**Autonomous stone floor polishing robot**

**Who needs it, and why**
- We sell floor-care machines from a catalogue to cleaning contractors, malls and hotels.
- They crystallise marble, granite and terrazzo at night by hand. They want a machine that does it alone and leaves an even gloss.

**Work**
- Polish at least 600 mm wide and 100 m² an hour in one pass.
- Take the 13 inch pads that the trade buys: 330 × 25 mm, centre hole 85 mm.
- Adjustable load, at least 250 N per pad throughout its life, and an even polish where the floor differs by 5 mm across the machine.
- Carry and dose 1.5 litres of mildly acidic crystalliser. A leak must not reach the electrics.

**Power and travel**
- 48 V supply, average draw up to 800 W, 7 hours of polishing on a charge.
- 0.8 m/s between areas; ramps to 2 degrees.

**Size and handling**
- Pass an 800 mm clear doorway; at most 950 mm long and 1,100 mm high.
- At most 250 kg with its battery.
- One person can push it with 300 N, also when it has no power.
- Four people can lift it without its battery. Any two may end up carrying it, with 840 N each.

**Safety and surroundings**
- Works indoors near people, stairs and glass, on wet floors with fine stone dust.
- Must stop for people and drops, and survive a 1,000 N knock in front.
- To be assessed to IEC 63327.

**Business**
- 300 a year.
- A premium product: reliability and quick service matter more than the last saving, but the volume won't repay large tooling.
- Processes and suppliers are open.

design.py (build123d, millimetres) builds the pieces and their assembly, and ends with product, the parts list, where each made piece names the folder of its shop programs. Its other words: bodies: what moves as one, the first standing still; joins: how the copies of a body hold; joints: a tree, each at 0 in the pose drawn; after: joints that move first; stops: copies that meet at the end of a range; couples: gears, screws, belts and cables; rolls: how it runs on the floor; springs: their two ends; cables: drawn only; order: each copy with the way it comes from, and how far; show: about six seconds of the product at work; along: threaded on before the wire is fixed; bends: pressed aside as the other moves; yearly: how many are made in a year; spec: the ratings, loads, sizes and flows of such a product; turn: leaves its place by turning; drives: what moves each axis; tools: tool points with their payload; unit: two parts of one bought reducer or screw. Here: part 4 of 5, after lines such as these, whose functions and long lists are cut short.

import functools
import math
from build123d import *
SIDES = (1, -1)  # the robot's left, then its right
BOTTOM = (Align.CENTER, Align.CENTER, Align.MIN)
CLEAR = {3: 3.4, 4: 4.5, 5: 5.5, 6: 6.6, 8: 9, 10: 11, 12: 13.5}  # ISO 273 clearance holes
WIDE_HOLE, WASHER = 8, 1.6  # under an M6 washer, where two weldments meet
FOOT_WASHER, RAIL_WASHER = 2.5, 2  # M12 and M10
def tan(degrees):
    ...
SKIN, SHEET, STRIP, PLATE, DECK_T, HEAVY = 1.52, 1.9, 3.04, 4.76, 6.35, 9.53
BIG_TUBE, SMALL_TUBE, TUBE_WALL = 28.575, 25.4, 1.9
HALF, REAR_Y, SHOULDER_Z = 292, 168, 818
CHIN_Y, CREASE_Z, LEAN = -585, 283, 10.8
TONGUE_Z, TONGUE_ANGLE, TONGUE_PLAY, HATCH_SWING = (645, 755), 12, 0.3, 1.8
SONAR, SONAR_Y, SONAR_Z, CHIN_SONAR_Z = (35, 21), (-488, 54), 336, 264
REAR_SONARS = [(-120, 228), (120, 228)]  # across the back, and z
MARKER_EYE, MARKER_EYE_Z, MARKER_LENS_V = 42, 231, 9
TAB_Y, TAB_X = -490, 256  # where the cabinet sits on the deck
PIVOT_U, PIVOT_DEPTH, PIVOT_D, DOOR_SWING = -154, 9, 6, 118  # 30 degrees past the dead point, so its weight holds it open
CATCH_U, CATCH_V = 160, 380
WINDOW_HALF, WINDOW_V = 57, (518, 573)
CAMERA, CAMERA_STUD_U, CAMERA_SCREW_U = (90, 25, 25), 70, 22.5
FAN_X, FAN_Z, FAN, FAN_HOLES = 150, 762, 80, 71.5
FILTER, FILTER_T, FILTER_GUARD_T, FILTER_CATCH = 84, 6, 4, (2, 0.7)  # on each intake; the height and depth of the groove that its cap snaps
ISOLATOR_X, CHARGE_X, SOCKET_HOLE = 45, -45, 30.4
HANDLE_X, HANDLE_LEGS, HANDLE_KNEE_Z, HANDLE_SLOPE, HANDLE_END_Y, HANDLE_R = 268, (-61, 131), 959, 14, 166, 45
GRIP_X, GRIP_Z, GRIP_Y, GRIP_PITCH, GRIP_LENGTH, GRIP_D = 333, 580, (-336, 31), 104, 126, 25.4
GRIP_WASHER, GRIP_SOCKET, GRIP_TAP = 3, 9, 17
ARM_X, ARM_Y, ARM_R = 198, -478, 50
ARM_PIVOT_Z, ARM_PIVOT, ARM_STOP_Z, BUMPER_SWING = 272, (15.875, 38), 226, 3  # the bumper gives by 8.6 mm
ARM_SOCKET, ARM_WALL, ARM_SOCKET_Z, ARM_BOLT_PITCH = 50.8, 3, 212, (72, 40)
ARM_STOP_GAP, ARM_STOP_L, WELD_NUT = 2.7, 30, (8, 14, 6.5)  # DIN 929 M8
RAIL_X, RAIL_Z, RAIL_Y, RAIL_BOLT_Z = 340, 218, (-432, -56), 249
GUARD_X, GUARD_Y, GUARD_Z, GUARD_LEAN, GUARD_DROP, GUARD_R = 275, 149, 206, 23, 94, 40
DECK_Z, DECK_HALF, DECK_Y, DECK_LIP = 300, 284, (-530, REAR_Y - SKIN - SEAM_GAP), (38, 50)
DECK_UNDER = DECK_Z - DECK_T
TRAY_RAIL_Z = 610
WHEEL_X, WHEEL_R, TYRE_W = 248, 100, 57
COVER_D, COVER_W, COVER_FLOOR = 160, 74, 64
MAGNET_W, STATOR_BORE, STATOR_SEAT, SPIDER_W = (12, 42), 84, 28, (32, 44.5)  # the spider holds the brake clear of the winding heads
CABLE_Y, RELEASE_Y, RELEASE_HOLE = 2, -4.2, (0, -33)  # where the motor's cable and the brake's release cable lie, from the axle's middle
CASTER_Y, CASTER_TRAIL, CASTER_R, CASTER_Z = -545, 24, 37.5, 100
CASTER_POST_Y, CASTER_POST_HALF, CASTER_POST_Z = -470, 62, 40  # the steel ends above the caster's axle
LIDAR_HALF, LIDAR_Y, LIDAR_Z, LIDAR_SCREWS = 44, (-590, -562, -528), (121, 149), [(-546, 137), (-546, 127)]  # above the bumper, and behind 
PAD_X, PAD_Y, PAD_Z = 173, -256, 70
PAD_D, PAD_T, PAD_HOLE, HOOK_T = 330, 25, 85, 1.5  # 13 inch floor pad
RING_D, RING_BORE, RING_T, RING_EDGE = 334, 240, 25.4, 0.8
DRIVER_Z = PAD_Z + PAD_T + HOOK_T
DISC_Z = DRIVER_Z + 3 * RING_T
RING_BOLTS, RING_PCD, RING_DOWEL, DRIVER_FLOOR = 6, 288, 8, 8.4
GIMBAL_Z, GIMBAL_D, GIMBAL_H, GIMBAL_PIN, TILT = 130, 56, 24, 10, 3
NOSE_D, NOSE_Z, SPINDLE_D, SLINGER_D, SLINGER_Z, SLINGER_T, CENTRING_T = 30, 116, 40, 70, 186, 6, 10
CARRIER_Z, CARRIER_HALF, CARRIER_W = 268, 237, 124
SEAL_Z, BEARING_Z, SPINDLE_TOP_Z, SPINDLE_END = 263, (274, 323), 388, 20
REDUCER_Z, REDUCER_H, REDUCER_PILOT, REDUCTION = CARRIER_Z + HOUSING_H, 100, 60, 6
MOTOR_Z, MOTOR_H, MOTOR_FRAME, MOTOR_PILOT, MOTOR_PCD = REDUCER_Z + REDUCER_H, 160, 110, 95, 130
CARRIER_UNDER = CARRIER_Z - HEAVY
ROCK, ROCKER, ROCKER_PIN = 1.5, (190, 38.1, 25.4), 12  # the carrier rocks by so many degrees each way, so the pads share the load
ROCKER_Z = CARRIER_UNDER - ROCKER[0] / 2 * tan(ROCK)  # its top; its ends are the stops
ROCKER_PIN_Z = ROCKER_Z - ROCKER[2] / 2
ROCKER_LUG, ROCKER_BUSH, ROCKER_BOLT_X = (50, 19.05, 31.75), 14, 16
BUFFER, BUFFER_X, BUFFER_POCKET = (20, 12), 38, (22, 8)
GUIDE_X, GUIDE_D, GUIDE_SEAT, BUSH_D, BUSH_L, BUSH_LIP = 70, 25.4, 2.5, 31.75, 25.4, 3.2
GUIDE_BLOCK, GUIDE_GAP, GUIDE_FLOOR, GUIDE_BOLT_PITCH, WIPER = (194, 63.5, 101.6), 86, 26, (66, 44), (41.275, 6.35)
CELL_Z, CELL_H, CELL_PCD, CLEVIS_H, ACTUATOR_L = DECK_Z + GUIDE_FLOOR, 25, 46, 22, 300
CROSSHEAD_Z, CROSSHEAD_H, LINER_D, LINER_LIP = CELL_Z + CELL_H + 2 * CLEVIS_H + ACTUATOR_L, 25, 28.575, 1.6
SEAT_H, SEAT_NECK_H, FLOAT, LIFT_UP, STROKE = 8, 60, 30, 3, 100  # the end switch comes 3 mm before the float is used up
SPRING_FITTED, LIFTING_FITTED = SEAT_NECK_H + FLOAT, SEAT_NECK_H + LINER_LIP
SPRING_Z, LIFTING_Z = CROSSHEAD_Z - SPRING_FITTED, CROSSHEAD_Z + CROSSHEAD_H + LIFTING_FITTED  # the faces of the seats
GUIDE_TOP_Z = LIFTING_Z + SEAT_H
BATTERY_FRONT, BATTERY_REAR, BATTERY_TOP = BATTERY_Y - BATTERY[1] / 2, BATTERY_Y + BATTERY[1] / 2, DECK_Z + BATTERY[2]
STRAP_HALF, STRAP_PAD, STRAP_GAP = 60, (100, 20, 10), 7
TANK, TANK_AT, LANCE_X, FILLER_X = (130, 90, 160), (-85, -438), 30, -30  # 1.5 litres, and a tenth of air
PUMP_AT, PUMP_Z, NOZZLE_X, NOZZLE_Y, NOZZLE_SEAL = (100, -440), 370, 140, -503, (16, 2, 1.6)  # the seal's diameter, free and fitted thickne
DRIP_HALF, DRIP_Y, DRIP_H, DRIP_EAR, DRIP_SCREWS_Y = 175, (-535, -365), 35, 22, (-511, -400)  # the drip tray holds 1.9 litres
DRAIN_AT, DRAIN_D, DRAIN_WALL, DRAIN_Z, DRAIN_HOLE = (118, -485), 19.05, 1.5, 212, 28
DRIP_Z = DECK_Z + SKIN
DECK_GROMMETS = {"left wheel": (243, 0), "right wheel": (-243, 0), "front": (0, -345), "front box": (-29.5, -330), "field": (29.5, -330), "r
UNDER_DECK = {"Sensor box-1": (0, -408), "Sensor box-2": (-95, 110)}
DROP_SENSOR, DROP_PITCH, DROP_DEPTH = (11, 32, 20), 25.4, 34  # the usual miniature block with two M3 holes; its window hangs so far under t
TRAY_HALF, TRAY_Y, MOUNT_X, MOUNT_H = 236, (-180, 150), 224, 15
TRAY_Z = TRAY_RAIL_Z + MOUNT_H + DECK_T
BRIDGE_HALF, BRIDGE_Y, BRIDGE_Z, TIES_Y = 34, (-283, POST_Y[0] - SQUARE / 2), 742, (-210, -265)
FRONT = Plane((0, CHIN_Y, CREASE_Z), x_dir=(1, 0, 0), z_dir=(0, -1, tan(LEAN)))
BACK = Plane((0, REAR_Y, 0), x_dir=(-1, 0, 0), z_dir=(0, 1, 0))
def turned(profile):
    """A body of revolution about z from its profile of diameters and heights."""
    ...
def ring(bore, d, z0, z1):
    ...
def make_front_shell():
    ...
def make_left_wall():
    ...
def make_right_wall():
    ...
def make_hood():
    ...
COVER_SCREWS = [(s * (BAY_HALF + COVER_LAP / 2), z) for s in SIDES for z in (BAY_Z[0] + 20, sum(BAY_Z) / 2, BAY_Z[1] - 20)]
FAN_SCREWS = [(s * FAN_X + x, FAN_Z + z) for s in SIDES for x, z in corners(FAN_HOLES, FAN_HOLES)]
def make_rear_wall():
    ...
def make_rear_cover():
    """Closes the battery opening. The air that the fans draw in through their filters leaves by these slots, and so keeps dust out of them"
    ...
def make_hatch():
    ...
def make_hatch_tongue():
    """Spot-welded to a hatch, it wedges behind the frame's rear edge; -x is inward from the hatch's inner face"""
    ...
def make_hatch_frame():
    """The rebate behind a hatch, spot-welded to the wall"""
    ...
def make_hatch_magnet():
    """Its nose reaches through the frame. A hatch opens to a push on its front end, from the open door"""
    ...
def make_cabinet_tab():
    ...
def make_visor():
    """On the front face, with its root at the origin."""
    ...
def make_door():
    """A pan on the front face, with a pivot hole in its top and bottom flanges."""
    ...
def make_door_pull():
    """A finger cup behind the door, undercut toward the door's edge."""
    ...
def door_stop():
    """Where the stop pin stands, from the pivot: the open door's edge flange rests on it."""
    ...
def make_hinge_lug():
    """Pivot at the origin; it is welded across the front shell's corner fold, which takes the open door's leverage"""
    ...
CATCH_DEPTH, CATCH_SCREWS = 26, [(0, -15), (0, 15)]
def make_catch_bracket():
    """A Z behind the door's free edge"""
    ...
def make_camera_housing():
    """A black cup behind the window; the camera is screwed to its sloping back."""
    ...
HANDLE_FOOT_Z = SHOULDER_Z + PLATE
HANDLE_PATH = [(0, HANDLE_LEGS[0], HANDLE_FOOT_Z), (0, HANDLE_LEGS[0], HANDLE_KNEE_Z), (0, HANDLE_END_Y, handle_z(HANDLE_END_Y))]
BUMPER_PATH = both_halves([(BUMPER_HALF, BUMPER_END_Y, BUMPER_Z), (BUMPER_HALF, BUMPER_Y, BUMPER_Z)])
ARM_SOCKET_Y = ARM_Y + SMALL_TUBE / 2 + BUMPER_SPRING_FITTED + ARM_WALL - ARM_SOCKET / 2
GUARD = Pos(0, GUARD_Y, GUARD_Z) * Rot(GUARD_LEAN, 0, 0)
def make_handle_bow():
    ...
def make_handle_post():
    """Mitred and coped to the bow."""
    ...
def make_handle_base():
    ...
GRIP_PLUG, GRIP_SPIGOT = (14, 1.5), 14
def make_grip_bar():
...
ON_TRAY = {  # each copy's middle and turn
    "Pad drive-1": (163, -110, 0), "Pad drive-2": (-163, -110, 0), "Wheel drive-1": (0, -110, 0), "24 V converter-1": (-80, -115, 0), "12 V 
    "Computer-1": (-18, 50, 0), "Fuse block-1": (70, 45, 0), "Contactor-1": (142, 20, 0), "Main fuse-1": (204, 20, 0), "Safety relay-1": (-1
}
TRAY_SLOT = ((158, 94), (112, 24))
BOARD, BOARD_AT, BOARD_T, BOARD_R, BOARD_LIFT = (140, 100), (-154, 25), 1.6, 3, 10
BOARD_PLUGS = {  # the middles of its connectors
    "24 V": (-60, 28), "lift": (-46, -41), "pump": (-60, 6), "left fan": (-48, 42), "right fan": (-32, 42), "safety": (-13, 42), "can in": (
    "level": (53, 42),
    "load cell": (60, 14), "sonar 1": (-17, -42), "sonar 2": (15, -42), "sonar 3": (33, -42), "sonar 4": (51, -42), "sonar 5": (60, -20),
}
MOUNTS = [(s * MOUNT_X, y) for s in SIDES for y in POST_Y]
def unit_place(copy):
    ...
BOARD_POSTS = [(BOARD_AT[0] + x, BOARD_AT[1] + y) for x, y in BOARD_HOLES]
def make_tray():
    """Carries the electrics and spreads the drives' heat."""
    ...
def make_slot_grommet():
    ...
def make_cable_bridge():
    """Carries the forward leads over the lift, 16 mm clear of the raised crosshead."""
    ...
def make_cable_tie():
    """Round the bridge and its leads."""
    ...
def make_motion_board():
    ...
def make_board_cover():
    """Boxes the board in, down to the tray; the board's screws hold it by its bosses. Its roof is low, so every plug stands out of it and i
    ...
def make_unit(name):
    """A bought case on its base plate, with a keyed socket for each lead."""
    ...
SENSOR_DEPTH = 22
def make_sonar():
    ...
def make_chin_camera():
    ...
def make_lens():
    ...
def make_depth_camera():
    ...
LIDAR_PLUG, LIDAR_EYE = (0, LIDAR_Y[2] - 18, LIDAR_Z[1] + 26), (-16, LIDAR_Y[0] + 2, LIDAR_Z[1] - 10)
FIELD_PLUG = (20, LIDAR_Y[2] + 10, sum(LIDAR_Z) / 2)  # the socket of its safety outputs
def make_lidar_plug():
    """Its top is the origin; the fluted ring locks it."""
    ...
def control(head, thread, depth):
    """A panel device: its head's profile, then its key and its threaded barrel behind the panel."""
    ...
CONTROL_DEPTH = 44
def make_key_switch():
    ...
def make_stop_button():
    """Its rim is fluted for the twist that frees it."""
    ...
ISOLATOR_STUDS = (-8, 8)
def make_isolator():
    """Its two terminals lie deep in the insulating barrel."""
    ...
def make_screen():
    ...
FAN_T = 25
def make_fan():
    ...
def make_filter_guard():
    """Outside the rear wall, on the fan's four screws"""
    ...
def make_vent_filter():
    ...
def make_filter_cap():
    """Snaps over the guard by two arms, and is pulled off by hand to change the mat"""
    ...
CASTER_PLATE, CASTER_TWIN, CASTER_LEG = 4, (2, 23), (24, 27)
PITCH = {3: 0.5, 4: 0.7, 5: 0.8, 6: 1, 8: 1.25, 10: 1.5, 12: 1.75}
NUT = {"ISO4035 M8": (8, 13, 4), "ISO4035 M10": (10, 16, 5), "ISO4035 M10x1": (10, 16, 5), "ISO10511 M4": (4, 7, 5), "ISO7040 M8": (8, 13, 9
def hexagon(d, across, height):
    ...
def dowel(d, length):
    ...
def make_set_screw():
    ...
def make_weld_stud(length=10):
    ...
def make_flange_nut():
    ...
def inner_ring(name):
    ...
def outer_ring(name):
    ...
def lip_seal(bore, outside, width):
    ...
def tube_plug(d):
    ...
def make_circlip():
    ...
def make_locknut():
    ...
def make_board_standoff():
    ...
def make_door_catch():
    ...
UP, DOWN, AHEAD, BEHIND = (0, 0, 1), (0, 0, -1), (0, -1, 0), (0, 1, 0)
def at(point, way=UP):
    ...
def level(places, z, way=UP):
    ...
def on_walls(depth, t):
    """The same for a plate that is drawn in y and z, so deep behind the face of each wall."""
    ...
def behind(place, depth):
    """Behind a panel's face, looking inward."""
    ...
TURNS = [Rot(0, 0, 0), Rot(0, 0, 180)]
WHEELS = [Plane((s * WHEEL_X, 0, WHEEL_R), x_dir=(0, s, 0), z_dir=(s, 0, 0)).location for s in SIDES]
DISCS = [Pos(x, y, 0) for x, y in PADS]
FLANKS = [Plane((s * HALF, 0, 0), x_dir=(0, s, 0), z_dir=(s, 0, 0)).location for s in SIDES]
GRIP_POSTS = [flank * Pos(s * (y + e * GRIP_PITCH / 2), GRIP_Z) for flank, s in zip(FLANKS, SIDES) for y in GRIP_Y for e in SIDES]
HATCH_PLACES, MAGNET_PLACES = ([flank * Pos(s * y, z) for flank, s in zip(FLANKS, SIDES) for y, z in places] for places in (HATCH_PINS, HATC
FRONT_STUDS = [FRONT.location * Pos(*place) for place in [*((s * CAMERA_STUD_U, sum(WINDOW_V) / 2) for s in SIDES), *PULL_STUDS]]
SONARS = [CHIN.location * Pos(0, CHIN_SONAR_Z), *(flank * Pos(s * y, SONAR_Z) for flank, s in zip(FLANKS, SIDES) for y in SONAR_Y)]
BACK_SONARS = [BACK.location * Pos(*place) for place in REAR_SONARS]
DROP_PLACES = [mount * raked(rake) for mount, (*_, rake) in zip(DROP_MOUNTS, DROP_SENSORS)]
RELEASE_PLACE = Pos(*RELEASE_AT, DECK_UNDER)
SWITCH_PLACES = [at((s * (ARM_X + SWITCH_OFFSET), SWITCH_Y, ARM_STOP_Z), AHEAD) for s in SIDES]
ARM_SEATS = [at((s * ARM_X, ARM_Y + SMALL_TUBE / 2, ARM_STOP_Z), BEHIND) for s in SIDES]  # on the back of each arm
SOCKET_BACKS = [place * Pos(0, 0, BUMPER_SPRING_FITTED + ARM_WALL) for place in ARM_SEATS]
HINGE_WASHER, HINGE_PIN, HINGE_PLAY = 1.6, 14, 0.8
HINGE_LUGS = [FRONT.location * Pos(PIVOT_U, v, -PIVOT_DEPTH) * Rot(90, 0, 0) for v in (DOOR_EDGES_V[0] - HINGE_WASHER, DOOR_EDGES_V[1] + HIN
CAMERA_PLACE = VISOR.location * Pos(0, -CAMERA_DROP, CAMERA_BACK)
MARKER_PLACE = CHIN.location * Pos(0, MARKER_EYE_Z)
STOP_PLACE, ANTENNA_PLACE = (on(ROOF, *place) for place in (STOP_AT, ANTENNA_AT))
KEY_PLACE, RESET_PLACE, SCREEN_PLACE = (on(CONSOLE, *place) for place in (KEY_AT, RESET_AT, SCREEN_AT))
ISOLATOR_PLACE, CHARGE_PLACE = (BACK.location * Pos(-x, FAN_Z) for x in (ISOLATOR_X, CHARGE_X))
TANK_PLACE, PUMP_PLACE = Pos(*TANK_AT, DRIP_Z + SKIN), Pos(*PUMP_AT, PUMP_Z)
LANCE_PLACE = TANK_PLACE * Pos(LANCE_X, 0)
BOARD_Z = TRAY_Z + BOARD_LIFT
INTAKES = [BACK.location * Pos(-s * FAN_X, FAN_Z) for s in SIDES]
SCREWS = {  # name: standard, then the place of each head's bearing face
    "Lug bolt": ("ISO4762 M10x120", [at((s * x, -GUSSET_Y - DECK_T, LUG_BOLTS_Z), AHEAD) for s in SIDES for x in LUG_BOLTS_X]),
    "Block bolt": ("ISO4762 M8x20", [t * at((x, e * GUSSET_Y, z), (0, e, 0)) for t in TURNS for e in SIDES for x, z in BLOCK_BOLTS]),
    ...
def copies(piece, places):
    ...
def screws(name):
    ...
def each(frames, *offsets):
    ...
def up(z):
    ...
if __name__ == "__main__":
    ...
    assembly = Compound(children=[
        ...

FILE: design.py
        Pos(*LIDAR_PLUG) * make_lidar_plug(),  # Lidar plug-1
        *screws("Lidar foot screw"),  # Lidar foot screw
        *screws("Lidar screw"),  # Lidar screw

        Pos(0, PAD_Y, DECK_Z) * make_guide_block(),  # Guide block-1
        *copies(make_bush(), [*level(GUIDES, DECK_Z + GUIDE_BLOCK[2]), *level(GUIDES, DECK_Z + WIPER_DEPTH, DOWN)]),  # Bush
        *copies(make_wiper(), level(GUIDES, DECK_Z + WIPER_DEPTH - BUSH_LIP - WIPER[1])),  # Wiper
        *screws("Guide bolt"),  # Guide bolt
        Pos(0, PAD_Y, CELL_Z) * make_load_cell(),  # Load cell-1
        *screws("Load cell screw"),  # Load cell screw
        *copies(make_clevis(), [Pos(0, PAD_Y, CELL_Z + CELL_H), Pos(0, PAD_Y, CROSSHEAD_Z) * Rot(180, 0, 0)]),  # Clevis
        Pos(0, PAD_Y, PIN_Z[0]) * make_actuator_case(),  # Actuator case-1
        Pos(0, PAD_Y, PIN_Z[0]) * make_actuator_rod(),  # Actuator rod-1
        *screws("Clevis bolt"),  # Clevis bolt
        *copies(hexagon(*NUT["ISO7040 M10"]), [behind(place, CLEVIS_W) for place in SCREWS["Clevis bolt"][1]]),  # Clevis nut
        Pos(0, PAD_Y, CROSSHEAD_Z) * make_crosshead(),  # Crosshead-1
        *copies(flanged_bush(GUIDE_D + 0.15, LINER_D + 0.04, BUSH_L, SEAT_NECK, LINER_LIP), level(GUIDES, CROSSHEAD_Z + CROSSHEAD_H)),  # Liner
        *copies(make_guide_post(), [Pos(*xy, GUIDE_FOOT_Z) for xy in GUIDES]),  # Guide post
        *copies(make_shaft_collar(), [Pos(*xy, SPRING_Z - SEAT_H) for xy in GUIDES]),  # Shaft collar
        *screws("Collar screw"),  # Collar screw
        *copies(make_spring_seat(), [*level(GUIDES, SPRING_Z), *level(GUIDES, LIFTING_Z, DOWN)]),  # Spring seat
        *copies(make_spring(), level(GUIDES, SPRING_Z)),  # Spring
        *copies(make_lifting_spring(), level(GUIDES, LIFTING_Z - LIFTING_FITTED)),  # Lifting spring
        *copies(ring(13, 37, 0, 3), level(GUIDES, GUIDE_TOP_Z)),  # Post cap
        *screws("Post cap bolt"),  # Post cap bolt
        *screws("Post foot bolt"),  # Post foot bolt
        *copies(ring(13, 24, 0, FOOT_WASHER), each(SCREWS["Post foot bolt"][1], up(-FOOT_WASHER))),  # Post foot washer
        Pos(0, PAD_Y, ROCKER_Z) * make_rocker(),  # Rocker-1
        at((0, PAD_Y - 40, ROCKER_PIN_Z), BEHIND) * dowel(ROCKER_PIN, 80),  # Rocker pin-1
        *copies(turned([(0, 0), (BUFFER[0], 0), BUFFER, (0, BUFFER[1])]), level([(s * BUFFER_X, PAD_Y) for s in SIDES], ROCKER_Z - BUFFER_POCKET[1])),  # Buffer
        *copies(make_rocker_lug(), [Pos(0, PAD_Y + e * ROCKER_LUG_Y, CARRIER_UNDER) for e in SIDES]),  # Rocker lug
        *copies(flanged_bush(ROCKER_PIN + 0.06, ROCKER_BUSH + 0.04, 15, 20, 1), [at((0, PAD_Y + e * (ROCKER_LUG_Y - ROCKER_LUG[1] / 2), ROCKER_PIN_Z), (0, -e, 0)) for e in SIDES]),  # Rocker bush
        *screws("Rocker bolt"),  # Rocker bolt

        Pos(0, PAD_Y, CARRIER_Z) * make_carrier(),  # Carrier-1
        *copies(make_spindle_housing(), DISCS),  # Spindle housing
        *copies(outer_ring("6205"), each(DISCS, *map(up, BEARING_Z))),  # Spindle bearing outer
        *copies(inner_ring("6205"), each(DISCS, *map(up, BEARING_Z))),  # Spindle bearing inner
        *copies(make_circlip(), each(DISCS, up(LOCKNUT_Z))),  # Circlip
        *copies(lip_seal(SPINDLE_D, 52, 7), each(DISCS, up(SEAL_Z))),  # Spindle seal
        *copies(make_spindle(), DISCS),  # Spindle
        *copies(make_inner_spacer(), each(DISCS, up(BEARING_Z[1] - SPACER_L))),  # Inner spacer
        *copies(make_outer_spacer(), each(DISCS, up(BEARING_Z[1] - SPACER_L))),  # Outer spacer
        *copies(make_locknut(), each(DISCS, up(LOCKNUT_Z))),  # Locknut
        *copies(make_key(SPINDLE_KEY), each(DISCS, Plane((0, SPINDLE_END / 2 - 3.5, SPINDLE_KEY_Z), x_dir=UP, z_dir=(0, 1, 0)).location)),  # Spindle key
        *copies(make_reducer_case(), each(DISCS, up(REDUCER_Z))),  # Reducer case
        *copies(make_reducer_output(), each(DISCS, up(REDUCER_Z))),  # Reducer output
        *copies(make_reducer_input(), each(DISCS, up(REDUCER_Z))),  # Reducer input
        *screws("Housing bolt"),  # Housing bolt
        *copies(make_motor_case(), each(DISCS, up(MOTOR_Z))),  # Pad motor case
        *copies(make_motor_rotor(), each(DISCS, up(MOTOR_Z))),  # Pad motor rotor
        *screws("Motor bolt"),  # Motor bolt
        *copies(make_slinger(), each(DISCS, up(SLINGER_Z))),  # Slinger
        *copies(make_centring_ring(), each(DISCS, up(SLINGER_Z - CENTRING_T))),  # Centring ring
        *copies(dowel(GIMBAL_PIN, 55), each(DISCS, at((-27.5, 0, GIMBAL_Z), (1, 0, 0)))),  # Cross pin
        *copies(make_gimbal_ring(), each(DISCS, up(GIMBAL_Z))),  # Gimbal ring
        *copies(make_yoke(), DISCS),  # Yoke
        *copies(make_yoke_pin(), each(DISCS, *(at((0, s * YOKE_D / 2, GIMBAL_Z), (0, -s, 0)) for s in SIDES))),  # Yoke pin
        *copies(make_set_screw(), each(DISCS, *level(SET_SCREWS, SET_SCREW_Z, DOWN))),  # Pin set screw
        *copies(make_set_screw(), level(PADS, SET_SCREW_Z, DOWN)),  # Nose set screw
        *copies(make_yoke_cap(), each(DISCS, up(YOKE_FOOT_Z))),  # Yoke cap
        *copies(make_pad_driver(), each(DISCS, up(DRIVER_Z))),  # Pad driver
        *copies(make_weight_ring(), each(DISCS, up(DRIVER_Z + RING_T), up(DRIVER_Z + 2 * RING_T))),  # Weight ring
        *copies(dowel(RING_DOWEL, 60), each(DISCS, *level(DOWEL_HOLES, DRIVER_Z + 8))),  # Ring dowel
        *copies(make_top_disc(), each(DISCS, up(DISC_Z))),  # Top disc
        *screws("Ring bolt"),  # Ring bolt
        *screws("Yoke screw"),  # Yoke screw
        *copies(make_hook_face(), each(DISCS, up(PAD_Z + PAD_T))),  # Hook face
        *copies(ring(PAD_HOLE, PAD_D, 0, PAD_T), each(DISCS, up(PAD_Z))),  # Pad

        Pos() * make_bulkhead(),  # Bulkhead-1
        Pos() * make_battery(),  # Battery-1
        Pos() * make_battery_strap(),  # Battery strap-1
        Pos(0, BATTERY_REAR - 17, BATTERY_TOP + STRAP_GAP - STRAP_PAD[2]) * Box(*STRAP_PAD, align=BOTTOM),  # Strap pad-1
        *screws("Bulkhead bolt"),  # Bulkhead bolt
        *screws("Strap bolt"),  # Strap bolt
        up(DECK_Z) * make_drip_tray(),  # Drip tray-1
        *copies(make_drip_tray_end(), [up(DECK_Z) * place for place in on_walls(HALF - DRIP_HALF, SKIN)]),  # Drip tray end
        Pos(*DRAIN_AT) * make_drain_pipe(),  # Drain pipe-1
        Pos(*TANK_AT, DRIP_Z) * make_tank_cradle(),  # Tank cradle-1
        TANK_PLACE * make_tank(),  # Tank-1
        TANK_PLACE * Pos(FILLER_X, 0) * make_tank_cap(),  # Tank cap-1
        LANCE_PLACE * make_suction_lance(),  # Suction lance-1
        LANCE_PLACE * Pos(*LANCE_PLUGS["suction"][:2]) * make_hose_coupling(),  # Hose coupling-1
        Pos(*PUMP_AT, DRIP_Z) * make_pump_bracket(),  # Pump bracket-1
        PUMP_PLACE * make_pump(),  # Pump-1
        *screws("Pump screw"),  # Pump screw
        *screws("Dosing screw"),  # Dosing screw
        *copies(make_nozzle(), level(NOZZLES, NOZZLE_Z)),  # Nozzle
        *copies(ring(10, NOZZLE_SEAL[0], 0, NOZZLE_SEAL[1]), level(NOZZLES, DRIP_Z)),  # Nozzle seal
        Pos() * make_hose("Suction"),  # Suction hose-1
        Pos() * make_hose("Left"),  # Left hose-1
        Pos() * make_hose("Right"),  # Right hose-1
        *copies(ring(7.7, 9, 2, 7), [Pos(*path[end]) for path in HOSES.values() for end in (0, -1)]),  # Hose clip

        *copies(turned([(0, -10), (6, -10), (6, 0), (20, 0), (20, MOUNT_H), (6, MOUNT_H), (6, MOUNT_H - 7), (0, MOUNT_H - 7)]), level(MOUNTS, TRAY_RAIL_Z)),  # Tray mount
        up(TRAY_Z) * make_tray(),  # Tray-1

        Pos(*TRAY_SLOT[0], TRAY_Z) * make_slot_grommet(),  # Slot grommet-1
        *screws("Tray screw"),  # Tray screw
        *copies(make_unit("Pad drive"), [unit_place("Pad drive-1"), unit_place("Pad drive-2")]),  # Pad drive
        unit_place("Wheel drive-1") * make_unit("Wheel drive"),  # Wheel drive-1
        unit_place("24 V converter-1") * make_unit("24 V converter"),  # 24 V converter-1
        unit_place("12 V converter-1") * make_unit("12 V converter"),  # 12 V converter-1
        unit_place("Computer-1") * make_unit("Computer"),  # Computer-1
        unit_place("Fuse block-1") * make_unit("Fuse block"),  # Fuse block-1
        unit_place("Contactor-1") * make_unit("Contactor"),  # Contactor-1
        unit_place("Main fuse-1") * make_unit("Main fuse"),  # Main fuse-1
        unit_place("Safety relay-1") * make_unit("Safety relay"),  # Safety relay-1
        *screws("Unit screw"),  # Unit screw
        *copies(make_board_standoff(), level(BOARD_POSTS, TRAY_Z)),  # Board standoff
        Pos(*BOARD_AT, BOARD_Z) * make_motion_board(),  # Motion board-1
        Pos(*BOARD_AT, BOARD_Z) * make_board_cover(),  # Board cover-1
        *screws("Board screw"),  # Board screw
        Pos() * make_cable_bridge(),  # Cable bridge-1
        *screws("Bridge screw"),  # Bridge screw
        *copies(make_cable_tie(), [Pos(0, y, BRIDGE_Z) for y in TIES_Y]),  # Cable tie

        Pos() * make_front_shell(),  # Front shell-1
        Pos() * make_left_wall(),  # Left wall-1
        Pos() * make_right_wall(),  # Right wall-1
        Pos() * make_rear_wall(),  # Rear wall-1
        Pos() * make_hood(),  # Hood-1
        FRONT.location * Pos(0, WINDOW_V[1] + 2) * make_visor(),  # Visor-1
        *copies(make_cabinet_tab(), [Pos(0, TAB_Y, DECK_Z) * t for t in TURNS]),  # Cabinet tab
        *copies(make_hatch_frame(), on_walls(SKIN, SKIN)),  # Hatch frame
        *copies(make_hatch_magnet(), [behind(place, 2 * SKIN) for place in MAGNET_PLACES]),  # Hatch magnet
        *copies(make_hatch(), on_walls(0, SKIN)),  # Hatch
        *copies(make_hatch_tongue(), [Pos(s * (HALF - SKIN), 0, z) * Rot(0, 90 - s * 90, 0) for s in SIDES for z in TONGUE_Z]),  # Hatch tongue
        *copies(make_weld_stud(), [behind(place, SKIN) for place in FRONT_STUDS]),  # Weld stud
        *copies(make_weld_stud(), [behind(place, SKIN) for place in HATCH_PLACES]),  # Hatch pin
        *copies(make_flange_nut(), [behind(place, SKIN + 3) for place in FRONT_STUDS]),  # Stud nut
        *copies(make_hinge_lug(), HINGE_LUGS),  # Hinge lug
        *copies(dowel(PIVOT_D, HINGE_PIN), [HINGE_LUGS[0] * up(PLATE - HINGE_PIN), HINGE_LUGS[1], HINGE_LUGS[0] * Pos(*door_stop(), PLATE - HINGE_PIN), HINGE_LUGS[1] * Pos(*door_stop())]),  # Hinge pin
        *copies(ring(6.4, 12, 0, HINGE_WASHER), [HINGE_LUGS[0] * up(-HINGE_WASHER), HINGE_LUGS[1] * up(PLATE)]),  # Hinge washer
        FRONT.location * make_door(),  # Door-1
        FRONT.location * up(-SKIN) * make_door_pull(),  # Door pull-1
        FRONT.location * Pos(0, CATCH_V) * make_catch_bracket(),  # Catch bracket-1
        FRONT.location * Pos(CATCH_U, CATCH_V, -CATCH_DEPTH) * make_door_catch(),  # Door catch-1
        *screws("Catch screw"),  # Catch screw
        FRONT.location * make_camera_housing(),  # Camera housing-1
        CAMERA_PLACE * make_depth_camera(),  # Depth camera-1
        *copies(make_lens(), [*(CAMERA_PLACE * Pos(u, 0, CAMERA[2]) for u in (-22, 0, 22)), MARKER_PLACE * Pos(0, MARKER_LENS_V, 1.2), at(LIDAR_EYE, AHEAD)]),  # Lens
        *screws("Camera screw"),  # Camera screw
        MARKER_PLACE * make_chin_camera(),  # Chin camera-1
        *copies(make_sonar(), SONARS),  # Sonar
        *copies(make_sonar(), BACK_SONARS),  # Rear sonar
        *copies(ring(CLEAR[6], 26, 0, GRIP_WASHER), GRIP_POSTS),  # Grip washer
        *copies(make_grip_post(), each(GRIP_POSTS, up(GRIP_WASHER))),  # Grip post
        *copies(make_grip_bar(), [Plane((s * GRIP_X, y, GRIP_Z), x_dir=(s, 0, 0), z_dir=BEHIND).location for s in SIDES for y in GRIP_Y]),  # Grip bar
        *copies(turned([(0, -GRIP_PLUG[1]), (GRIP_PLUG[0] - 0.1, -GRIP_PLUG[1]), (GRIP_PLUG[0] - 0.1, 0), (9, 1), (0, 1)]), [at((s * GRIP_X, y + e * GRIP_LENGTH / 2, GRIP_Z), (0, e, 0)) for s in SIDES for y in GRIP_Y for e in SIDES]),  # Grip cap
        *copies(make_grip_plate(), on_walls(SKIN, DECK_T)),  # Grip plate
        *screws("Grip screw"),  # Grip screw
        STOP_PLACE * control([(26, 0), (26, 4), (18, 4), (18, 8)], 22, CONTROL_DEPTH),  # Stop switch-1
        STOP_PLACE * make_stop_button(),  # Stop button-1
        KEY_PLACE * make_key_switch(),  # Key switch-1
        RESET_PLACE * control([(29, 0), (27, 5), (22, 5), (22, 7)], 22, CONTROL_DEPTH),  # Reset button-1
        *copies(hexagon(22, 27, 5), [behind(place, SKIN) for place in (STOP_PLACE, KEY_PLACE, RESET_PLACE)]),  # Switch nut
        ANTENNA_PLACE * turned([(0, -12), (8, -12), (8, 0), (13, 0), (13, 3), (9, 5), (9, 10), (14, 13), (14, 30), (9, 34), (0, 34)]),  # Antenna-1
        behind(ANTENNA_PLACE, SKIN) * hexagon(*NUT["ISO4035 M8"]),  # Antenna nut-1
        SCREEN_PLACE * make_screen(),  # Screen-1
        *screws("Screen screw"),  # Screen screw
        ISOLATOR_PLACE * make_isolator(),  # Isolator-1
        CHARGE_PLACE * control([(42, 0), (42, 3), (36, 3), (36, 12)], 30, CONTROL_DEPTH),  # Charge socket-1
        *copies(hexagon(30, 36, 6), [behind(place, SKIN) for place in (ISOLATOR_PLACE, CHARGE_PLACE)]),  # Socket nut
        *copies(make_fan(), [behind(place, SKIN) for place in INTAKES]),  # Fan
        *copies(make_filter_guard(), INTAKES),  # Filter guard
        *copies(make_vent_filter(), each(INTAKES, up(FILTER_GUARD_T))),  # Vent filter
        *copies(make_filter_cap(), INTAKES),  # Filter cap
        *screws("Fan screw"),  # Fan screw
        *copies(hexagon(*NUT["ISO10511 M4"]), [behind(BACK.location * Pos(*xy), SKIN + FAN_T) for xy in FAN_SCREWS]),  # Fan nut
        *copies(turned([(5, -0.9), (6.4, -0.9), (6.4, 0), (8.7, 0), (8.7, 2), (5, 2)]), [behind(BACK.location * Pos(*xy), SKIN) for xy in COVER_SCREWS]),  # Clinch nut
        BACK.location * make_rear_cover(),  # Rear cover-1
        *screws("Cover screw"),  # Cover screw
        *screws("Rear screw"),  # Rear screw
        *screws("Tab screw"),  # Tab screw
        *copies(ring(6.4, 12, 0, WASHER), each(SCREWS["Rear screw"][1] + SCREWS["Tab screw"][1], up(-WASHER))),  # Cabinet washer

        *copies(make_handle_base(), [Pos(s * HANDLE_X, 0, SHOULDER_Z) for s in SIDES]),  # Handle base
        *copies(make_handle_post(), [Pos(s * HANDLE_X, HANDLE_LEGS[1], HANDLE_FOOT_Z) for s in SIDES]),  # Handle post
        *copies(make_handle_bow(), [Pos(s * HANDLE_X, 0) for s in SIDES]),  # Handle bow
        *copies(ring(8.4, 16, 0, WASHER), each(SCREWS["Handle bolt"][1], up(-WASHER))),  # Handle washer
        *screws("Handle bolt"),  # Handle bolt
        Pos() * make_bumper(),  # Bumper-1
        *copies(make_bumper_arm(), [Pos(s * ARM_X, 0) for s in SIDES]),  # Bumper arm
        *copies(make_arm_pivot(), [at((s * ARM_X - ARM_PIVOT[1] / 2, ARM_Y, ARM_PIVOT_Z), (1, 0, 0)) for s in SIDES]),  # Arm pivot
        *copies(make_arm_socket(), [Pos(s * ARM_X, ARM_SOCKET_Y) for s in SIDES]),  # Arm socket
        *copies(make_arm_foot(), [Pos(s * ARM_X, ARM_SOCKET_Y, ARM_FOOT_Z) for s in SIDES]),  # Arm foot
        *screws("Pivot bolt"),  # Pivot bolt
        *copies(hexagon(*NUT["ISO7040 M8"]), [behind(place, ARM_SOCKET) for place in SCREWS["Pivot bolt"][1]]),  # Pivot nut
        *copies(make_bumper_spring(), ARM_SEATS),  # Bumper spring
        *copies(hexagon(*WELD_NUT), SOCKET_BACKS),  # Weld nut
        *screws("Arm stop screw"),  # Arm stop screw
        *copies(hexagon(*NUT["ISO4035 M8"]), each(SOCKET_BACKS, up(WELD_NUT[2]))),  # Arm stop nut
        *copies(make_bumper_switch(), SWITCH_PLACES),  # Bumper switch
        *copies(hexagon(*NUT["ISO4035 M10x1"]), each(SWITCH_PLACES, up(SWITCH_Y - ARM_SOCKET_Y + ARM_SOCKET / 2))),  # Bumper switch nut
        *screws("Arm bolt"),  # Arm bolt
        *copies(tube_plug(BIG_TUBE), [*(Pos(s * HANDLE_X, 0) * at(HANDLE_PATH[-1], (0, 1, -tan(HANDLE_SLOPE))) for s in SIDES), at(BUMPER_PATH[0], BEHIND), at(BUMPER_PATH[-1], BEHIND)]),  # Tube plug
        *copies(make_side_rail(), [Pos(), Pos(0, sum(RAIL_Y)) * TURNS[1]]),  # Side rail
        *copies(make_rail_tab(), [flank * Pos(s * y, RAIL_Z, DECK_HALF - HALF) for flank, s in zip(FLANKS, SIDES) for y in RAIL_Y]),  # Rail tab
        *screws("Rail bolt"),  # Rail bolt
        *copies(ring(10.5, 20, 0, RAIL_WASHER), each(SCREWS["Rail bolt"][1], up(-RAIL_WASHER))),  # Rail washer
        *copies(hexagon(*NUT["ISO7040 M10"]), [behind(place, RAIL_WASHER + PLATE + DECK_T) for place in SCREWS["Rail bolt"][1]]),  # Rail nut
        GUARD * make_rear_guard(),  # Rear guard-1
        *copies(make_guard_foot(), [GUARD * Pos(GUARD_X, 0), GUARD * Pos(-GUARD_X, 0, DECK_T) * Rot(0, 180, 0)]),  # Guard foot
        *screws("Guard bolt"),  # Guard bolt
        *copies(hexagon(*NUT["ISO7040 M8"]), [behind(place, 2 * DECK_T) for place in SCREWS["Guard bolt"][1]]),  # Guard nut
    ])


# ---------------------------------------------------------------- cables

RED, BLUE, PLAIN, SIGNAL = "#b02018 plastic", "#2050a0 plastic", "black rubber", "#85888c plastic"


def run(body, d, corners):
    """Points and directions along straight runs, with bends of three and a half diameters."""
    points, r = [Vector(*p) for p in corners], 3.5 * d
    ways = [(b - a).normalized() for a, b in zip(points, points[1:])]
    marks = [(points[0], ways[0])]
    for p, a, b in zip(points[1:], ways, ways[1:]):
        reach = r * tan(a.get_angle(b) / 2)
        marks += [(p - a * reach, a), (p + (b - a).normalized() * (math.hypot(r, reach) - r), (a + b).normalized()), (p + b * reach, b)]
    return [[body, list(p), list(way)] for p, way in marks + [(points[-1], ways[-1])]]


def cable(d, finish, corners):
    return {"d": d, "finish": finish, "through": run("chassis", d, corners)}


def socket(name):
    """Where a lead is plugged in, by the names of the unit and of its socket."""
    unit, plug = name.split(": ")
    if unit == "Battery":
        return (*BATTERY_PLUGS[plug][:2], WELL_Z + 14)
    if unit == "Board":
        return (BOARD_AT[0] + BOARD_PLUGS[plug][0], BOARD_AT[1] + BOARD_PLUGS[plug][1], BOARD_Z + BOARD_T)
    copy = unit if unit in ON_TRAY or unit in UNDER_DECK else unit + "-1"
    (_, _, h), plugs = UNITS[copy.rpartition("-")[0]]
    return tuple((unit_place(copy) * Pos(*plugs[plug][:2], h + PLUG_H)).position)


def line(place, *points):
    return [tuple((place * Pos(*p)).position) for p in points]


def leaving(name, z, *rest):
    """Runs from a socket to the height z, and goes on by the other points; those without a height stay at z."""
    start = socket(name)
    return [start, *((*p, z)[:3] for p in (start[:2], *rest))]


def service_loop(k, d, finish, drive_plug, motor_plug):
    """Arches from a pad drive to its motor, with slack for the head's whole travel."""
    (x, y), (u, v, _) = PADS[k - 1], MOTOR_PLUGS[motor_plug]
    return {"d": d, "finish": finish, "through": run("chassis", d, leaving(f"Pad drive-{k}: {drive_plug}", 720)) + run("head", d,
        [(x + u, y + v, 750), (x + u, y + v, MOTOR_Z + MOTOR_H + 16)])}


def hub_leads(s, hand, wheel, z):
    """Phases, brake and encoder in one cable, through the axle to the stator's terminals; beside it the brake's release cable, from the lever."""
    x, y = DECK_GROMMETS[f"{hand} wheel"]
    pull, high = line(RELEASE_PLACE, (s * 12, RELEASE_CASE[1][0], RELEASE_PIVOT + 10))[0], DECK_UNDER + RELEASE_PIVOT + 10
    return [cable(7, PLAIN, leaving(f"Wheel drive: {hand}", z, (s * 200, -60), (x, y), (x, y, 258), (s * 138, y, 258), (s * 138, y, WHEEL_R + CABLE_Y),
                                    *line(wheel, (0, CABLE_Y, 27), (0, STATOR_BORE / 2, 27)))),
            cable(4, PLAIN, [pull, (pull[0], 20, high), (s * 126, y, high), (s * 126, y, WHEEL_R + RELEASE_Y),
                             *line(wheel, (0, RELEASE_Y, 22), (*RELEASE_HOLE, 22), (*RELEASE_HOLE, SPIDER_W[1]))]),
            cable(3, RED, line(wheel, (-STATOR_BORE / 2, 0, 20), (-30, 0, 20), (-30, 0, SPIDER_W[1]))),
            cable(2, SIGNAL, line(wheel, (33, 0, MAGNET_W[0] + 3), (33, 0, SPIDER_W[0])))]


LANES = {  # across the bridge, by the socket that each lead comes from: its x and its diameter
    "Safety relay: front": (DECK_GROMMETS["front box"][0], 5),
    "Board: sonar 4": (-24.5, 3), "Board: level": (-20.5, 3), "Computer: markers": (-16.5, 3), "Board: load cell": (-12, 4), "Computer: lidar": (-6.5, 5), "Board: lift": (0, 6),
    "Computer: camera": (6.5, 5), "Board: pump": (12, 4), "Board: sonar 1": (16.5, 3), "Safety relay: door": (20.5, 3), "Board: sonar 2": (24.5, 3),
    "Safety relay: field": (DECK_GROMMETS["field"][0], 4),
}
DROP_Y, CHIN_LEAD_Z = DECK_GROMMETS["front"][1], 260  # leads come down here, between lift and drip tray, and go on at this height


def forward(name, z, y, *rest, finish=SIGNAL):
    """Over the drives at the height z, along its lane of the bridge as far as y, and on by the other points; None stands for the lane's own x or height."""
    x, d = LANES[name]
    lane = (x, y, BRIDGE_Z + d / 2 + 0.1)
    return cable(d, finish, leaving(name, z, (x, -110), (x, -170, lane[2]), lane, *([own if v is None else v for v, own in zip(point, lane)] for point in rest)))


def to_chin(name, z, x, y, past, *end):
    """Down through the front grommet, at x, y from its middle, and under the deck; it goes by the caster's post at the x of past."""
    y = DECK_GROMMETS["front"][1] + y
    return forward(name, z, DROP_Y, (None, DROP_Y, 385), (x, y, 330), (x, y, CHIN_LEAD_Z), *by_the_post(past), *end)


def by_the_post(x):
    return [(x, y, CHIN_LEAD_Z) for y in (CASTER_POST_Y + 85, CASTER_POST_Y - 15)]


def to_flank(n, z):
    name, low = f"Board: sonar {n}", DECK_Z + 2
    end, near = line(SONARS[n - 1], (0, 0, -SENSOR_DEPTH), (0, 0, -SENSOR_DEPTH - 22))
    if name in LANES:
        return forward(name, z, DROP_Y, (None, DROP_Y, low), (near[0], DROP_Y, low), (near[0], DROP_Y - 60, low), near, end)
    return cable(3, SIGNAL, leaving(name, z, near[:2], near, end))


def to_panel(name, d, finish, z, place, depth):
    near, end = line(place, (0, 0, -depth - 4 * d), (0, 0, -depth))
    return cable(d, finish, leaving(name, z, near[:2], near, end))


def to_drop_sensor(name, z, n, *between):
    """From a sensor box into the lower end of a sensor."""
    return cable(3, SIGNAL, leaving(name, z, *between, *line(DROP_PLACES[n - 1], *((0, -DROP_SENSOR[1] / 2 - out, -DROP_SENSOR[2] / 2) for out in (16, 0)))))


def to_bumper(name, z, k):
    near, end = line(SWITCH_PLACES[k - 1], (0, 0, BUMPER_SWITCH_L + 22), (0, 0, BUMPER_SWITCH_L))
    x = math.copysign(158, end[0])
    return cable(3, RED, leaving(name, z, (x, socket(name)[1]), (x, near[1]), near, end))


def to_rear_sonar(name, z, n, *between):
    return cable(3, SIGNAL, leaving(name, z, *between, *line(BACK_SONARS[n - 1], (0, 0, -SENSOR_DEPTH - 15), (0, 0, -SENSOR_DEPTH))))


JUMPERS = [  # diameter, colour, from, to, and the height at which it crosses
    (8, RED, "Battery: plus", "Main fuse: in", 705), (8, PLAIN, "Battery: minus", "Fuse block: minus", 720),
    (8, RED, "Fuse block: tap", "Contactor: in", 735), (8, RED, "Contactor: out", "Fuse block: bus", 735),
    (9, PLAIN, "Fuse block: left", "Pad drive-1: power", 720), (9, PLAIN, "Fuse block: right", "Pad drive-2: power", 765),
    (8, PLAIN, "Fuse block: wheels", "Wheel drive: power", 710),
    (5, PLAIN, "Fuse block: 24 V", "24 V converter: in", 735), (5, PLAIN, "Fuse block: 12 V", "12 V converter: in", 755),
    (5, PLAIN, "24 V converter: out", "Board: 24 V", 710), (4, PLAIN, "24 V converter: relay", "Safety relay: power", 735),
    (5, PLAIN, "12 V converter: out", "Computer: power", 740),
    (4, RED, "Safety relay: coil", "Contactor: coil", 760), (4, SIGNAL, "Safety relay: status", "Board: safety", 725),
    (3, SIGNAL, "Safety relay: mirror", "Contactor: mirror", 747), (3, SIGNAL, "Safety relay: watchdog", "Computer: watchdog", 720),
    (4, RED, "Safety relay: wheels", "Wheel drive: torque off", 740), (4, RED, "Safety relay: left pad", "Pad drive-1: torque off", 790),
    (4, RED, "Safety relay: right pad", "Pad drive-2: torque off", 725), (4, SIGNAL, "Wheel drive: encoders", "Safety relay: speed", 730),
    (4, BLUE, "Computer: can", "Board: can in", 745), (4, BLUE, "Board: can out", "Pad drive-2: can in", 705), (4, BLUE, "Pad drive-2: can out", "Wheel drive: can in", 705),
    (4, BLUE, "Wheel drive: can out", "Pad drive-1: can in", 715), (4, BLUE, "Pad drive-1: can out", "Battery: can", 720),
]
REAR_ENDS_Y = REAR_Y - CONTROL_DEPTH
FAN_LEADS = [(s * FAN_X - 27, REAR_Y - SKIN - FAN_T, FAN_Z - 33) for s in SIDES]
LEVEL_PLUG, PUMP_PLUG = line(LANCE_PLACE, (*LANCE_PLUGS["level"][:2], TANK_CAP_Z + 15))[0], line(PUMP_PLACE, (0, PUMP_LENGTH, 0))[0]
CABLES = [
    *(cable(d, finish, arch(socket(a), socket(b), z)) for d, finish, a, b, z in JUMPERS),
    cable(8, RED, leaving("Main fuse: out", FAN_Z, (ISOLATOR_X + ISOLATOR_STUDS[1], 85), (ISOLATOR_X + ISOLATOR_STUDS[1], REAR_ENDS_Y))),
    cable(8, RED, leaving("Fuse block: feed", 700, (ISOLATOR_X + ISOLATOR_STUDS[0], 67, FAN_Z), (ISOLATOR_X + ISOLATOR_STUDS[0], REAR_ENDS_Y, FAN_Z))),
    cable(8, PLAIN, leaving("Fuse block: charge", 710, (10, 60), (CHARGE_X, 60, FAN_Z), (CHARGE_X, REAR_ENDS_Y, FAN_Z))),
    to_panel("Battery: key", 4, SIGNAL, 700, KEY_PLACE, CONTROL_DEPTH), to_panel("Safety relay: stop", 5, RED, 780, STOP_PLACE, CONTROL_DEPTH),
    to_panel("Computer: screen", 6, SIGNAL, 725, SCREEN_PLACE * Pos(60, 0), 24), to_panel("Computer: antenna", 3, PLAIN, 790, ANTENNA_PLACE, 12),
    *(service_loop(k, *lead) for k in (1, 2) for lead in ((9, PLAIN, "motor", "power"), (5, SIGNAL, "hall", "hall"))),
    *hub_leads(1, "left", WHEELS[0], 765), *hub_leads(-1, "right", WHEELS[1], 750),
    forward("Board: lift", 755, PAD_Y + ACTUATOR_MOTOR[0], (0, PAD_Y + ACTUATOR_MOTOR[0], PIN_Z[0] + ACTUATOR_MOTOR[1] + 10), finish=PLAIN),
    forward("Board: load cell", 728, DROP_Y + 10, (None, DROP_Y + 10, 400), (0, DROP_Y + 10, CELL_Z + 11), (0, PAD_Y - 40, CELL_Z + 11)),
    forward("Board: pump", 785, DROP_Y + 10, (None, DROP_Y + 10, 480), (PUMP_PLUG[0], DROP_Y, 430), (PUMP_PLUG[0], DROP_Y, PUMP_Z), PUMP_PLUG, finish=PLAIN),
    forward("Board: level", 748, DROP_Y - 10, (None, DROP_Y - 10, 600), (*LEVEL_PLUG[:2], 560), LEVEL_PLUG),
    forward("Safety relay: door", 785, DROP_Y, *line(FRONT.location * Pos(CATCH_U, CATCH_V), (0, 45, -70), (0, 45, -14), (0, 22, -14)), finish=RED),
    *(cable(3, PLAIN, leaving(f"Board: {hand} fan", z, (end[0], y), (end[0], y, end[2]), end)) for hand, end, y, z in zip(("left", "right"), FAN_LEADS, (126, 126), (770, 755))),
    forward("Computer: camera", 755, DROP_Y + 30, (0, -400, 770), *line(CAMERA_PLACE, (0, 0, -24), (0, 0, 0))),
    to_chin("Computer: lidar", 740, 0, -2.3, -68, (*LIDAR_PLUG[:2], 205), LIDAR_PLUG),
    to_chin("Computer: markers", 722, -1.9, 2.3, -77, (-12, -540, MARKER_EYE_Z), (-12, CHIN_Y + SENSOR_DEPTH, MARKER_EYE_Z)),
    to_chin("Board: sonar 1", 745, 1.9, 2.3, 68, (0, -515, 240), (0, -545, 240), (0, -545, CHIN_SONAR_Z), (0, CHIN_Y + SENSOR_DEPTH, CHIN_SONAR_Z)),
    forward("Safety relay: field", 803, DECK_GROMMETS["field"][1], (None, None, CHIN_LEAD_Z), *by_the_post(74), (FIELD_PLUG[0], -498, 215), (FIELD_PLUG[0], -498, FIELD_PLUG[2]), FIELD_PLUG,
            finish=PLAIN),
    *(to_flank(n, z) for n, z in ((2, 780), (3, 775), (4, 750), (5, 700))),
    cable(4, SIGNAL, leaving("Safety relay: reset", 760, *line(RESET_PLACE, (0, 0, -CONTROL_DEPTH - 16), (0, 0, -CONTROL_DEPTH)))),
    forward("Safety relay: front", 795, DECK_GROMMETS["front box"][1], (None, None, 236), (*socket("Sensor box-1: trunk")[:2], 236), socket("Sensor box-1: trunk"), finish=RED),
    cable(5, RED, leaving("Safety relay: rear", 735, DECK_GROMMETS["rear box"], *((x, y, 246) for x, y, *_ in (DECK_GROMMETS["rear box"], (-190, 138), (-110, 138),
                          socket("Sensor box-2: trunk"))), socket("Sensor box-2: trunk"))),
    to_drop_sensor("Sensor box-1: 5", 238, 1), to_drop_sensor("Sensor box-1: 1", 238, 2), to_bumper("Sensor box-1: 6", 246, 1), to_bumper("Sensor box-1: 2", 246, 2),
    to_drop_sensor("Sensor box-1: 4", 226, 3, (60, -385), (170, -385)), to_drop_sensor("Sensor box-1: 3", 226, 4, (-60, -385), (-170, -385)),
    to_drop_sensor("Sensor box-2: 5", 250, 5, (-60, 62), (110, 62)), to_drop_sensor("Sensor box-2: 1", 250, 6),
    to_rear_sonar("Sensor box-2: 4", 238, 1, (-60, 145), (60, 145)), to_rear_sonar("Sensor box-2: 2", REAR_SONARS[1][1], 2),
    cable(3, SIGNAL, leaving("Sensor box-2: 6", 255, (RELEASE_CASE[0][0], socket("Sensor box-2: 6")[1]))),
]

# ---------------------------------------------------------------- product

GREY, BLACK, SILVER = "#505154 paint", "#151515 paint", "aluminium"
DC01, S235, AL6061, C45 = "steel DC01", "mild steel S235", "aluminium 6061-T6", "steel C45"
MADE = {
    (DC01, GREY): "Front shell, Left wall, Right wall, Rear wall, Hood, Visor, Hatch frame, Hatch, Hatch tongue, Door, Catch bracket, Rear cover",
    (S235, GREY): "Cabinet tab, Hinge lug, Grip plate",
    (S235, BLACK): "Deck, Deck beam, Frame post, Tray rail, Top rail, Wheel lug, Caster post, Post brace, Guard hanger, Wheel gusset, Caster shelf, Lidar bracket, Top disc, Carrier, Bulkhead, Battery strap, Cable bridge, "
                   "Handle base, Handle post, Handle bow, Bumper, Bumper arm, Arm pivot, Arm socket, Arm foot, Side rail, Rail tab, Rear guard, Guard foot, Drop bracket",
    (S235, "blackened steel"): "Axle block, Gusset spacer, Rocker, Rocker lug",
    (C45, "blackened steel"): "Axle clamp",
    (C45, "zinc steel"): "Axle, Spindle, Inner spacer, Outer spacer",
    (AL6061, BLACK): "Rim, Wheel cover, Slinger",
    ("aluminium 5052-H32", BLACK): "Hub cap",
    (AL6061, SILVER): "Guide block, Crosshead, Spring seat, Spindle housing, Yoke, Pad driver, Weight ring, Tray, Grip post, Grip bar",
    ("hardened shaft steel", "chrome"): "Guide post",
    ("phosphor bronze", "bronze"): "Gimbal ring",
    ("spring steel", "blackened steel"): "Spring, Lifting spring, Bumper spring",
    ("stainless steel 304", "stainless steel"): "Tank cradle, Pump bracket, Lug shim, Drip tray, Drip tray end, Drain pipe",
    ("PA12", "black plastic"): "Door pull, Camera housing, Board cover",
    ("foam", "black rubber"): "Centring ring, Front seal, Side seal",
    ("FR4", "green"): "Motion board",
    ("rubber EPDM", "black rubber"): "Post flap",
    (DC01, BLACK): "Flap strip",
}


def thread(male, d, start, end, pitch=None):
    return {"male": male, "d": d, "pitch": pitch or PITCH[d], "from": list(start), "to": list(end)}


def tapped(d, places, z0, z1):
    return [thread(False, d, (x, y, z0), (x, y, z1)) for x, y in places]

def axial(male, d, z0, z1, pitch=None):
    return [thread(male, d, (0, 0, z0), (0, 0, z1), pitch)]


def bought(name, finish=None, grams=None, **more):
    return {"bought": name, **({"finish": finish} if finish else {}), **({"grams": grams} if grams else {}), **more}


MOTOR = "brushless motor 48 V 1000 W 3000 rpm 3.2 Nm, 110 frame, with Hall sensors"
REDUCER = "planetary reducer 6:1, 90 frame, 50 Nm, hollow keyed output 20"
ACTUATOR = "self-locking linear screw actuator 24 V 60 W 2000 N, stroke 100, with end switches, potentiometer and hand override"
CASTER = "twin-wheel swivel caster 75 mm polyurethane, ball race, 150 kg"
BRAKE = "spring-applied disc brake 24 V 12 W 20 Nm, bore 28 keyed, with splined hub and hand release"  # the two hold the robot on 10 degrees
RELEASE = "hand lever with detent and signal switch, for two brake release cables"
LANCE = "suction lance with vented cap, foot filter, float switch and valved quick coupling"
STOP = "emergency stop switch 22 mm, two normally closed contacts"
LIDAR = "solid-state safety lidar 12 V 6 W, Ethernet by M12 plug, protective field on two safety outputs by M8 plug"
DARK, STEEL = "black plastic", "zinc steel"
BOUGHT = {
    "Grommet": bought("slit cable grommet 18 x 10 for 6 mm plate", "black rubber", material="rubber"),
    "Slot grommet": bought("grommet strip for 6 mm plate, cut to length", "black rubber", material="rubber"),
    "Axle grommet": bought("slit sealing insert 14 for cables of 7 and 4", "black rubber", material="rubber NBR"),
    "Head collar": bought("lipped sealing grommet 116 for a 96 pipe, 6 mm plate", "black rubber", material="rubber EPDM"),
    "Wiper": bought("rod wiper 1 x 1-5/8 x 1/4 inch", "black rubber", material="rubber NBR"),
    "Yoke cap": bought("push-in sealing cap 57", DARK, material="TPE"),
    "Vent filter": bought("washable filter mat G3 for an 80 mm fan, 6 mm", "#30343a plastic", material="foam"),
    "Filter guard": bought("filter guard for an 80 mm fan, countersunk", DARK, material="ABS"), "Filter cap": bought("snap-on filter retainer for an 80 mm fan", DARK, material="ABS"),
    "Buffer": bought("rubber buffer 20 x 12, 55 Shore A", "black rubber", material="rubber NBR"),
    "Wave washer": bought("wave spring washer 25.2 x 28.6 x 0.5, 3 waves, 1.3 high, for a bearing's inner ring", "blackened steel", material="spring steel", flexible=True),
    "Shaft collar": bought("one-piece clamping shaft collar 1 inch", "blackened steel", material="steel",
                           threads=[thread(False, 5, (-0.75, *COLLAR_SCREW[1:]), (-12, *COLLAR_SCREW[1:]))]),
    "Hatch magnet": bought("flanged pot magnet 13, 25 N", STEEL, 10),
    "Cable tie": bought("cable tie 200 x 4.8", DARK, material="PA6", flexible=True),
    "Strap pad": bought("self-adhesive foam strip 20 x 10, cut to length", "black rubber", material="foam"),
    "Rail nut": bought("ISO7040 M10"), "Rail washer": bought("ISO7089 M10"), "Guard nut": bought("ISO7040 M8"), "Fan nut": bought("ISO10511 M4"), "Cabinet washer": bought("ISO7089 M6"),
    "Pin set screw": bought("ISO4026 M5x10"), "Nose set screw": bought("ISO4026 M5x10"),
    "Pivot nut": bought("ISO7040 M8"), "Bumper switch nut": bought("ISO4035 M10x1"), "Post foot washer": bought("ISO7089 M12"),
    "Weld nut": bought("hexagon weld nut DIN 929 M8", BLACK, material="mild steel", threads=axial(False, 8, 0, WELD_NUT[2])), "Arm stop nut": bought("ISO4035 M8", "blackened steel"),
    "Lug nut": bought("ISO7040 M10", "blackened steel"), "Clevis nut": bought("ISO7040 M10"), "Caster nut": bought("ISO7040 M8"), "Caster axle nut": bought("ISO4035 M10"),
    "Stud nut": bought("serrated flange nut DIN 6923 M4", STEEL, material="steel", threads=axial(False, 4, 0, 4.6)), "Antenna nut": bought("ISO4035 M8"),
    "Clinch nut": bought("CLINCH M5"),
    "Handle washer": bought("ISO7089 M8"), "Hinge washer": bought("NYLON M6"), "Post cap": bought("ISO 7093 large washer M12", STEEL, material="steel"),
    "Hinge pin": bought("ISO2338 6x14"), "Rocker pin": bought("ISO2338 12x80"), "Cross pin": bought("ISO2338 10x55"),
    "Yoke pin": bought("dowel pin ISO 8735 10x22, with pulling thread", "steel", material="steel", threads=axial(False, 6, 0, 10)),
    "Ring dowel": bought("ISO2338 8x60"),
    "Axle key": bought("parallel key DIN 6885 A 8x7x20", "steel", material="steel"), "Spindle key": bought("parallel key DIN 6885 A 6x6x28", "steel", material="steel"),
    **{f"{name} bearing {part}": bought(f"BEARING {size} 2RS", "steel", material="steel") for name, size in (("Rim", 6005), ("Cover", 6805), ("Spindle", 6205))
       for part in ("inner", "outer")},
    "Circlip": bought("internal circlip DIN 472 52x2", "blackened steel", material="spring steel", flexible=True),
    "Locknut": bought("self-locking shaft nut KM5 M25x1.5", "steel", material="steel", threads=axial(False, 25, 0, 7, 1.5)),
    "Wheel seal": bought("radial lip seal 25x37x5 NBR", "black rubber", material="rubber NBR"),
    "Spindle seal": bought("radial lip seal 40x52x7 NBR", "black rubber", material="rubber NBR"),
    "Wheel stator": bought("frameless hub motor stator 48 V 200 W 12 Nm, 145 x 30, with Hall board", "copper", 2000),
    "Magnet ring": bought("frameless hub motor rotor, 30 magnets in a steel ring 160 x 30", "steel", 700),
    "Encoder head": bought("magnetic encoder read head 5 V, 4096 counts", "green", 15), "Encoder ring": bought("magnetic encoder pole ring 68 x 52", DARK, 20),
    "Brake magnet": bought(BRAKE, STEEL, 750), "Brake disc": bought(BRAKE, "steel", 60),
    "Brake hub": bought(BRAKE, "steel", 200, threads=tapped(4, HUB_HOLES, COVER_FLOOR, COVER_FLOOR - BRAKE_HUB_L)),
    "Release case": bought(RELEASE, BLACK, 250), "Release lever": bought(RELEASE, "#b02018 plastic", 130),
    "Tyre": bought("non-marking polyurethane tyre band 200 x 57, 85 Shore A", "black rubber", material="TPU"),
    "Caster plate": bought(CASTER, BLACK, 450, threads=[]), "Caster wheels": bought(CASTER, "black rubber", 250),
    "Caster fork": bought(CASTER, BLACK, 400, threads=[thread(True, 10, (s * CASTER_LEG[1], CASTER_TRAIL, CASTER_R), (s * (CASTER_LEG[1] + 9), CASTER_TRAIL, CASTER_R))
        for s in SIDES]),
    "Lidar": bought(LIDAR, DARK, 230, threads=[thread(False, 4, (s * (LIDAR_HALF - SHEET), y, z), (s * (LIDAR_HALF - SHEET - 9), y, z)) for s in SIDES for y, z in LIDAR_SCREWS]),
    "Lidar plug": bought(LIDAR, "chrome", 20),
    "Bush": bought("flanged oil-impregnated plain bush 1 x 1-1/4 x 1 inch", "bronze", material="sintered bronze"),
    "Liner": bought("flanged polymer plain bush 1 x 1-1/8 x 1 inch", DARK, material="acetal (POM)"),
    "Rocker bush": bought("flanged polymer plain bush 12 x 14 x 15", DARK, material="acetal (POM)"),
    "Load cell": bought("pancake load cell 3 kN, tension and compression, 350 ohm bridge", "stainless steel", 400, threads=axial(False, 10, CELL_H, 6)),
    "Clevis": bought("male clevis M10 for a 20 mm eye", STEEL, material="steel", threads=axial(True, 10, 0, -15)),
    "Actuator case": bought(ACTUATOR, "aluminium", 1300), "Actuator rod": bought(ACTUATOR, "chrome", 300),
    "Reducer case": bought(REDUCER, "aluminium", 2600, threads=tapped(8, HOUSING_HOLES, 0, 24) + tapped(8, MOTOR_HOLES, REDUCER_H, REDUCER_H - 18)),
    "Reducer output": bought(REDUCER, "steel", 600), "Reducer input": bought(REDUCER, "steel", 400),
    "Pad motor case": bought(MOTOR, BLACK, 3900), "Pad motor rotor": bought(MOTOR, "steel", 1600),
    "Hook face": bought("self-adhesive hook face for a 13 inch pad driver", "#b4b6b8 plastic", 90, material="PA6"),
    "Pad": bought("13 inch steel-wool crystallising pad, 330 x 25", "#d2d3d5 paint", 350, material="felt"),
    "Battery": bought("lithium-ion battery 48 V 100 Ah in a steel case, with two handles, BMS protection, thermistors and a 10 mA wake input", "#24405e paint", 40000),
    "Tank": bought("HDPE canister 1.5 litres, two necks 42", "white plastic", 150, material="HDPE",
                   threads=[thread(True, 42, (x, 0, TANK[2] + 2), (x, 0, TANK_CAP_Z), 4) for x in (LANCE_X, FILLER_X)]),
    "Tank cap": bought("screw cap 42", "#2060b0 plastic", material="PP", threads=axial(False, 42, TANK[2] + 4, TANK_CAP_Z, 4)),
    "Suction lance": bought(LANCE, "#2060b0 plastic", 40, material="PP", threads=axial(False, 42, TANK[2] + 4, TANK_CAP_Z, 4)),
    "Hose coupling": bought(LANCE, "white plastic", 5, material="PP"),
    "Pump": bought("twin-channel peristaltic pump 24 V 8 W, 60 ml/min", "white plastic", 320, threads=[thread(False, 4, (x, 0, 0), (x, -8, 0)) for x, _ in PUMP_EARS]),
    "Nozzle": bought("dosing nozzle with check valve, M10, hose barb 6", DARK, material="PP", threads=axial(True, 10, 0, -11)),
    "Nozzle seal": bought("flat sealing washer 10 x 16 x 2, EPDM", "black rubber", material="rubber EPDM"),
    **{f"{name} hose": bought("acid-proof EPDM hose 5 x 8, cut to length", "black rubber", material="rubber EPDM") for name in HOSES},
    "Hose clip": bought("stepless ear clamp 7 to 8.7", "stainless steel", material="stainless steel 304"),
    "Tray mount": bought("anti-vibration mount 20 x 15, M6 male and female", "black rubber", 15, threads=axial(True, 6, 0, -10) + axial(False, 6, MOUNT_H, MOUNT_H - 7)),
    "Board standoff": bought("hex standoff M3 x 10, male and female", "brass", material="brass", threads=axial(True, 3, 0, -6) + axial(False, 3, BOARD_LIFT, BOARD_LIFT - 7)),
    "Pad drive": bought("brushless motor drive 48 V, 30 A rated, 60 A peak, CAN, safe torque off", BLACK, 700),
    "Wheel drive": bought("dual hub servo drive 48 V, 2 x 15 A peak, CAN, safe torque off, with two brake outputs and encoder and Hall outputs", BLACK, 450),
    "24 V converter": bought("DC-DC converter 48 V to 24 V 6 A", "aluminium", 300), "12 V converter": bought("DC-DC converter 48 V to 12 V 8 A", "aluminium", 300),
    "Computer": bought("fanless navigation computer 12 V 40 W with inertial sensor, CAN, 4G and Wi-Fi", "#30343a paint", 900),
    "Fuse block": bought("covered fuse block 58 V 150 A, two buses and minus bar, fuses 50, 50, 30, 30, 5 and 5 A", DARK, 350),
    "Contactor": bought("DC contactor 48 V 150 A with precharge and mirror contact, coil 24 V", DARK, 430),
    "Main fuse": bought("bolt-down fuse 58 V 100 A in a covered holder", "#b02018 plastic", 120),
    "Safety relay": bought("configurable two-channel safety relay 24 V, 20 inputs, with safe speed and direction of two axes, muting, monitored reset and feedback", "#e0c020 plastic", 450),
    "Sensor box": bought("six-way sensor junction box M8, IP67", DARK, 90),
    "Drop sensor": bought("laser time-of-flight sensor 24 V 1 W, range 1 m, switching output, IP67", DARK, 30),
    "Bumper switch": bought("ball-tipped stop screw with switch contact M10x1, 24 V, IP67", "stainless steel", 20, threads=axial(True, 10, 2, BUMPER_SWITCH_L - 6, 1)),
    "Rear sonar": bought("snap-in ultrasonic sensor 24 V, switching output at 150 mm", "#262626 plastic", 15, material="ABS"),
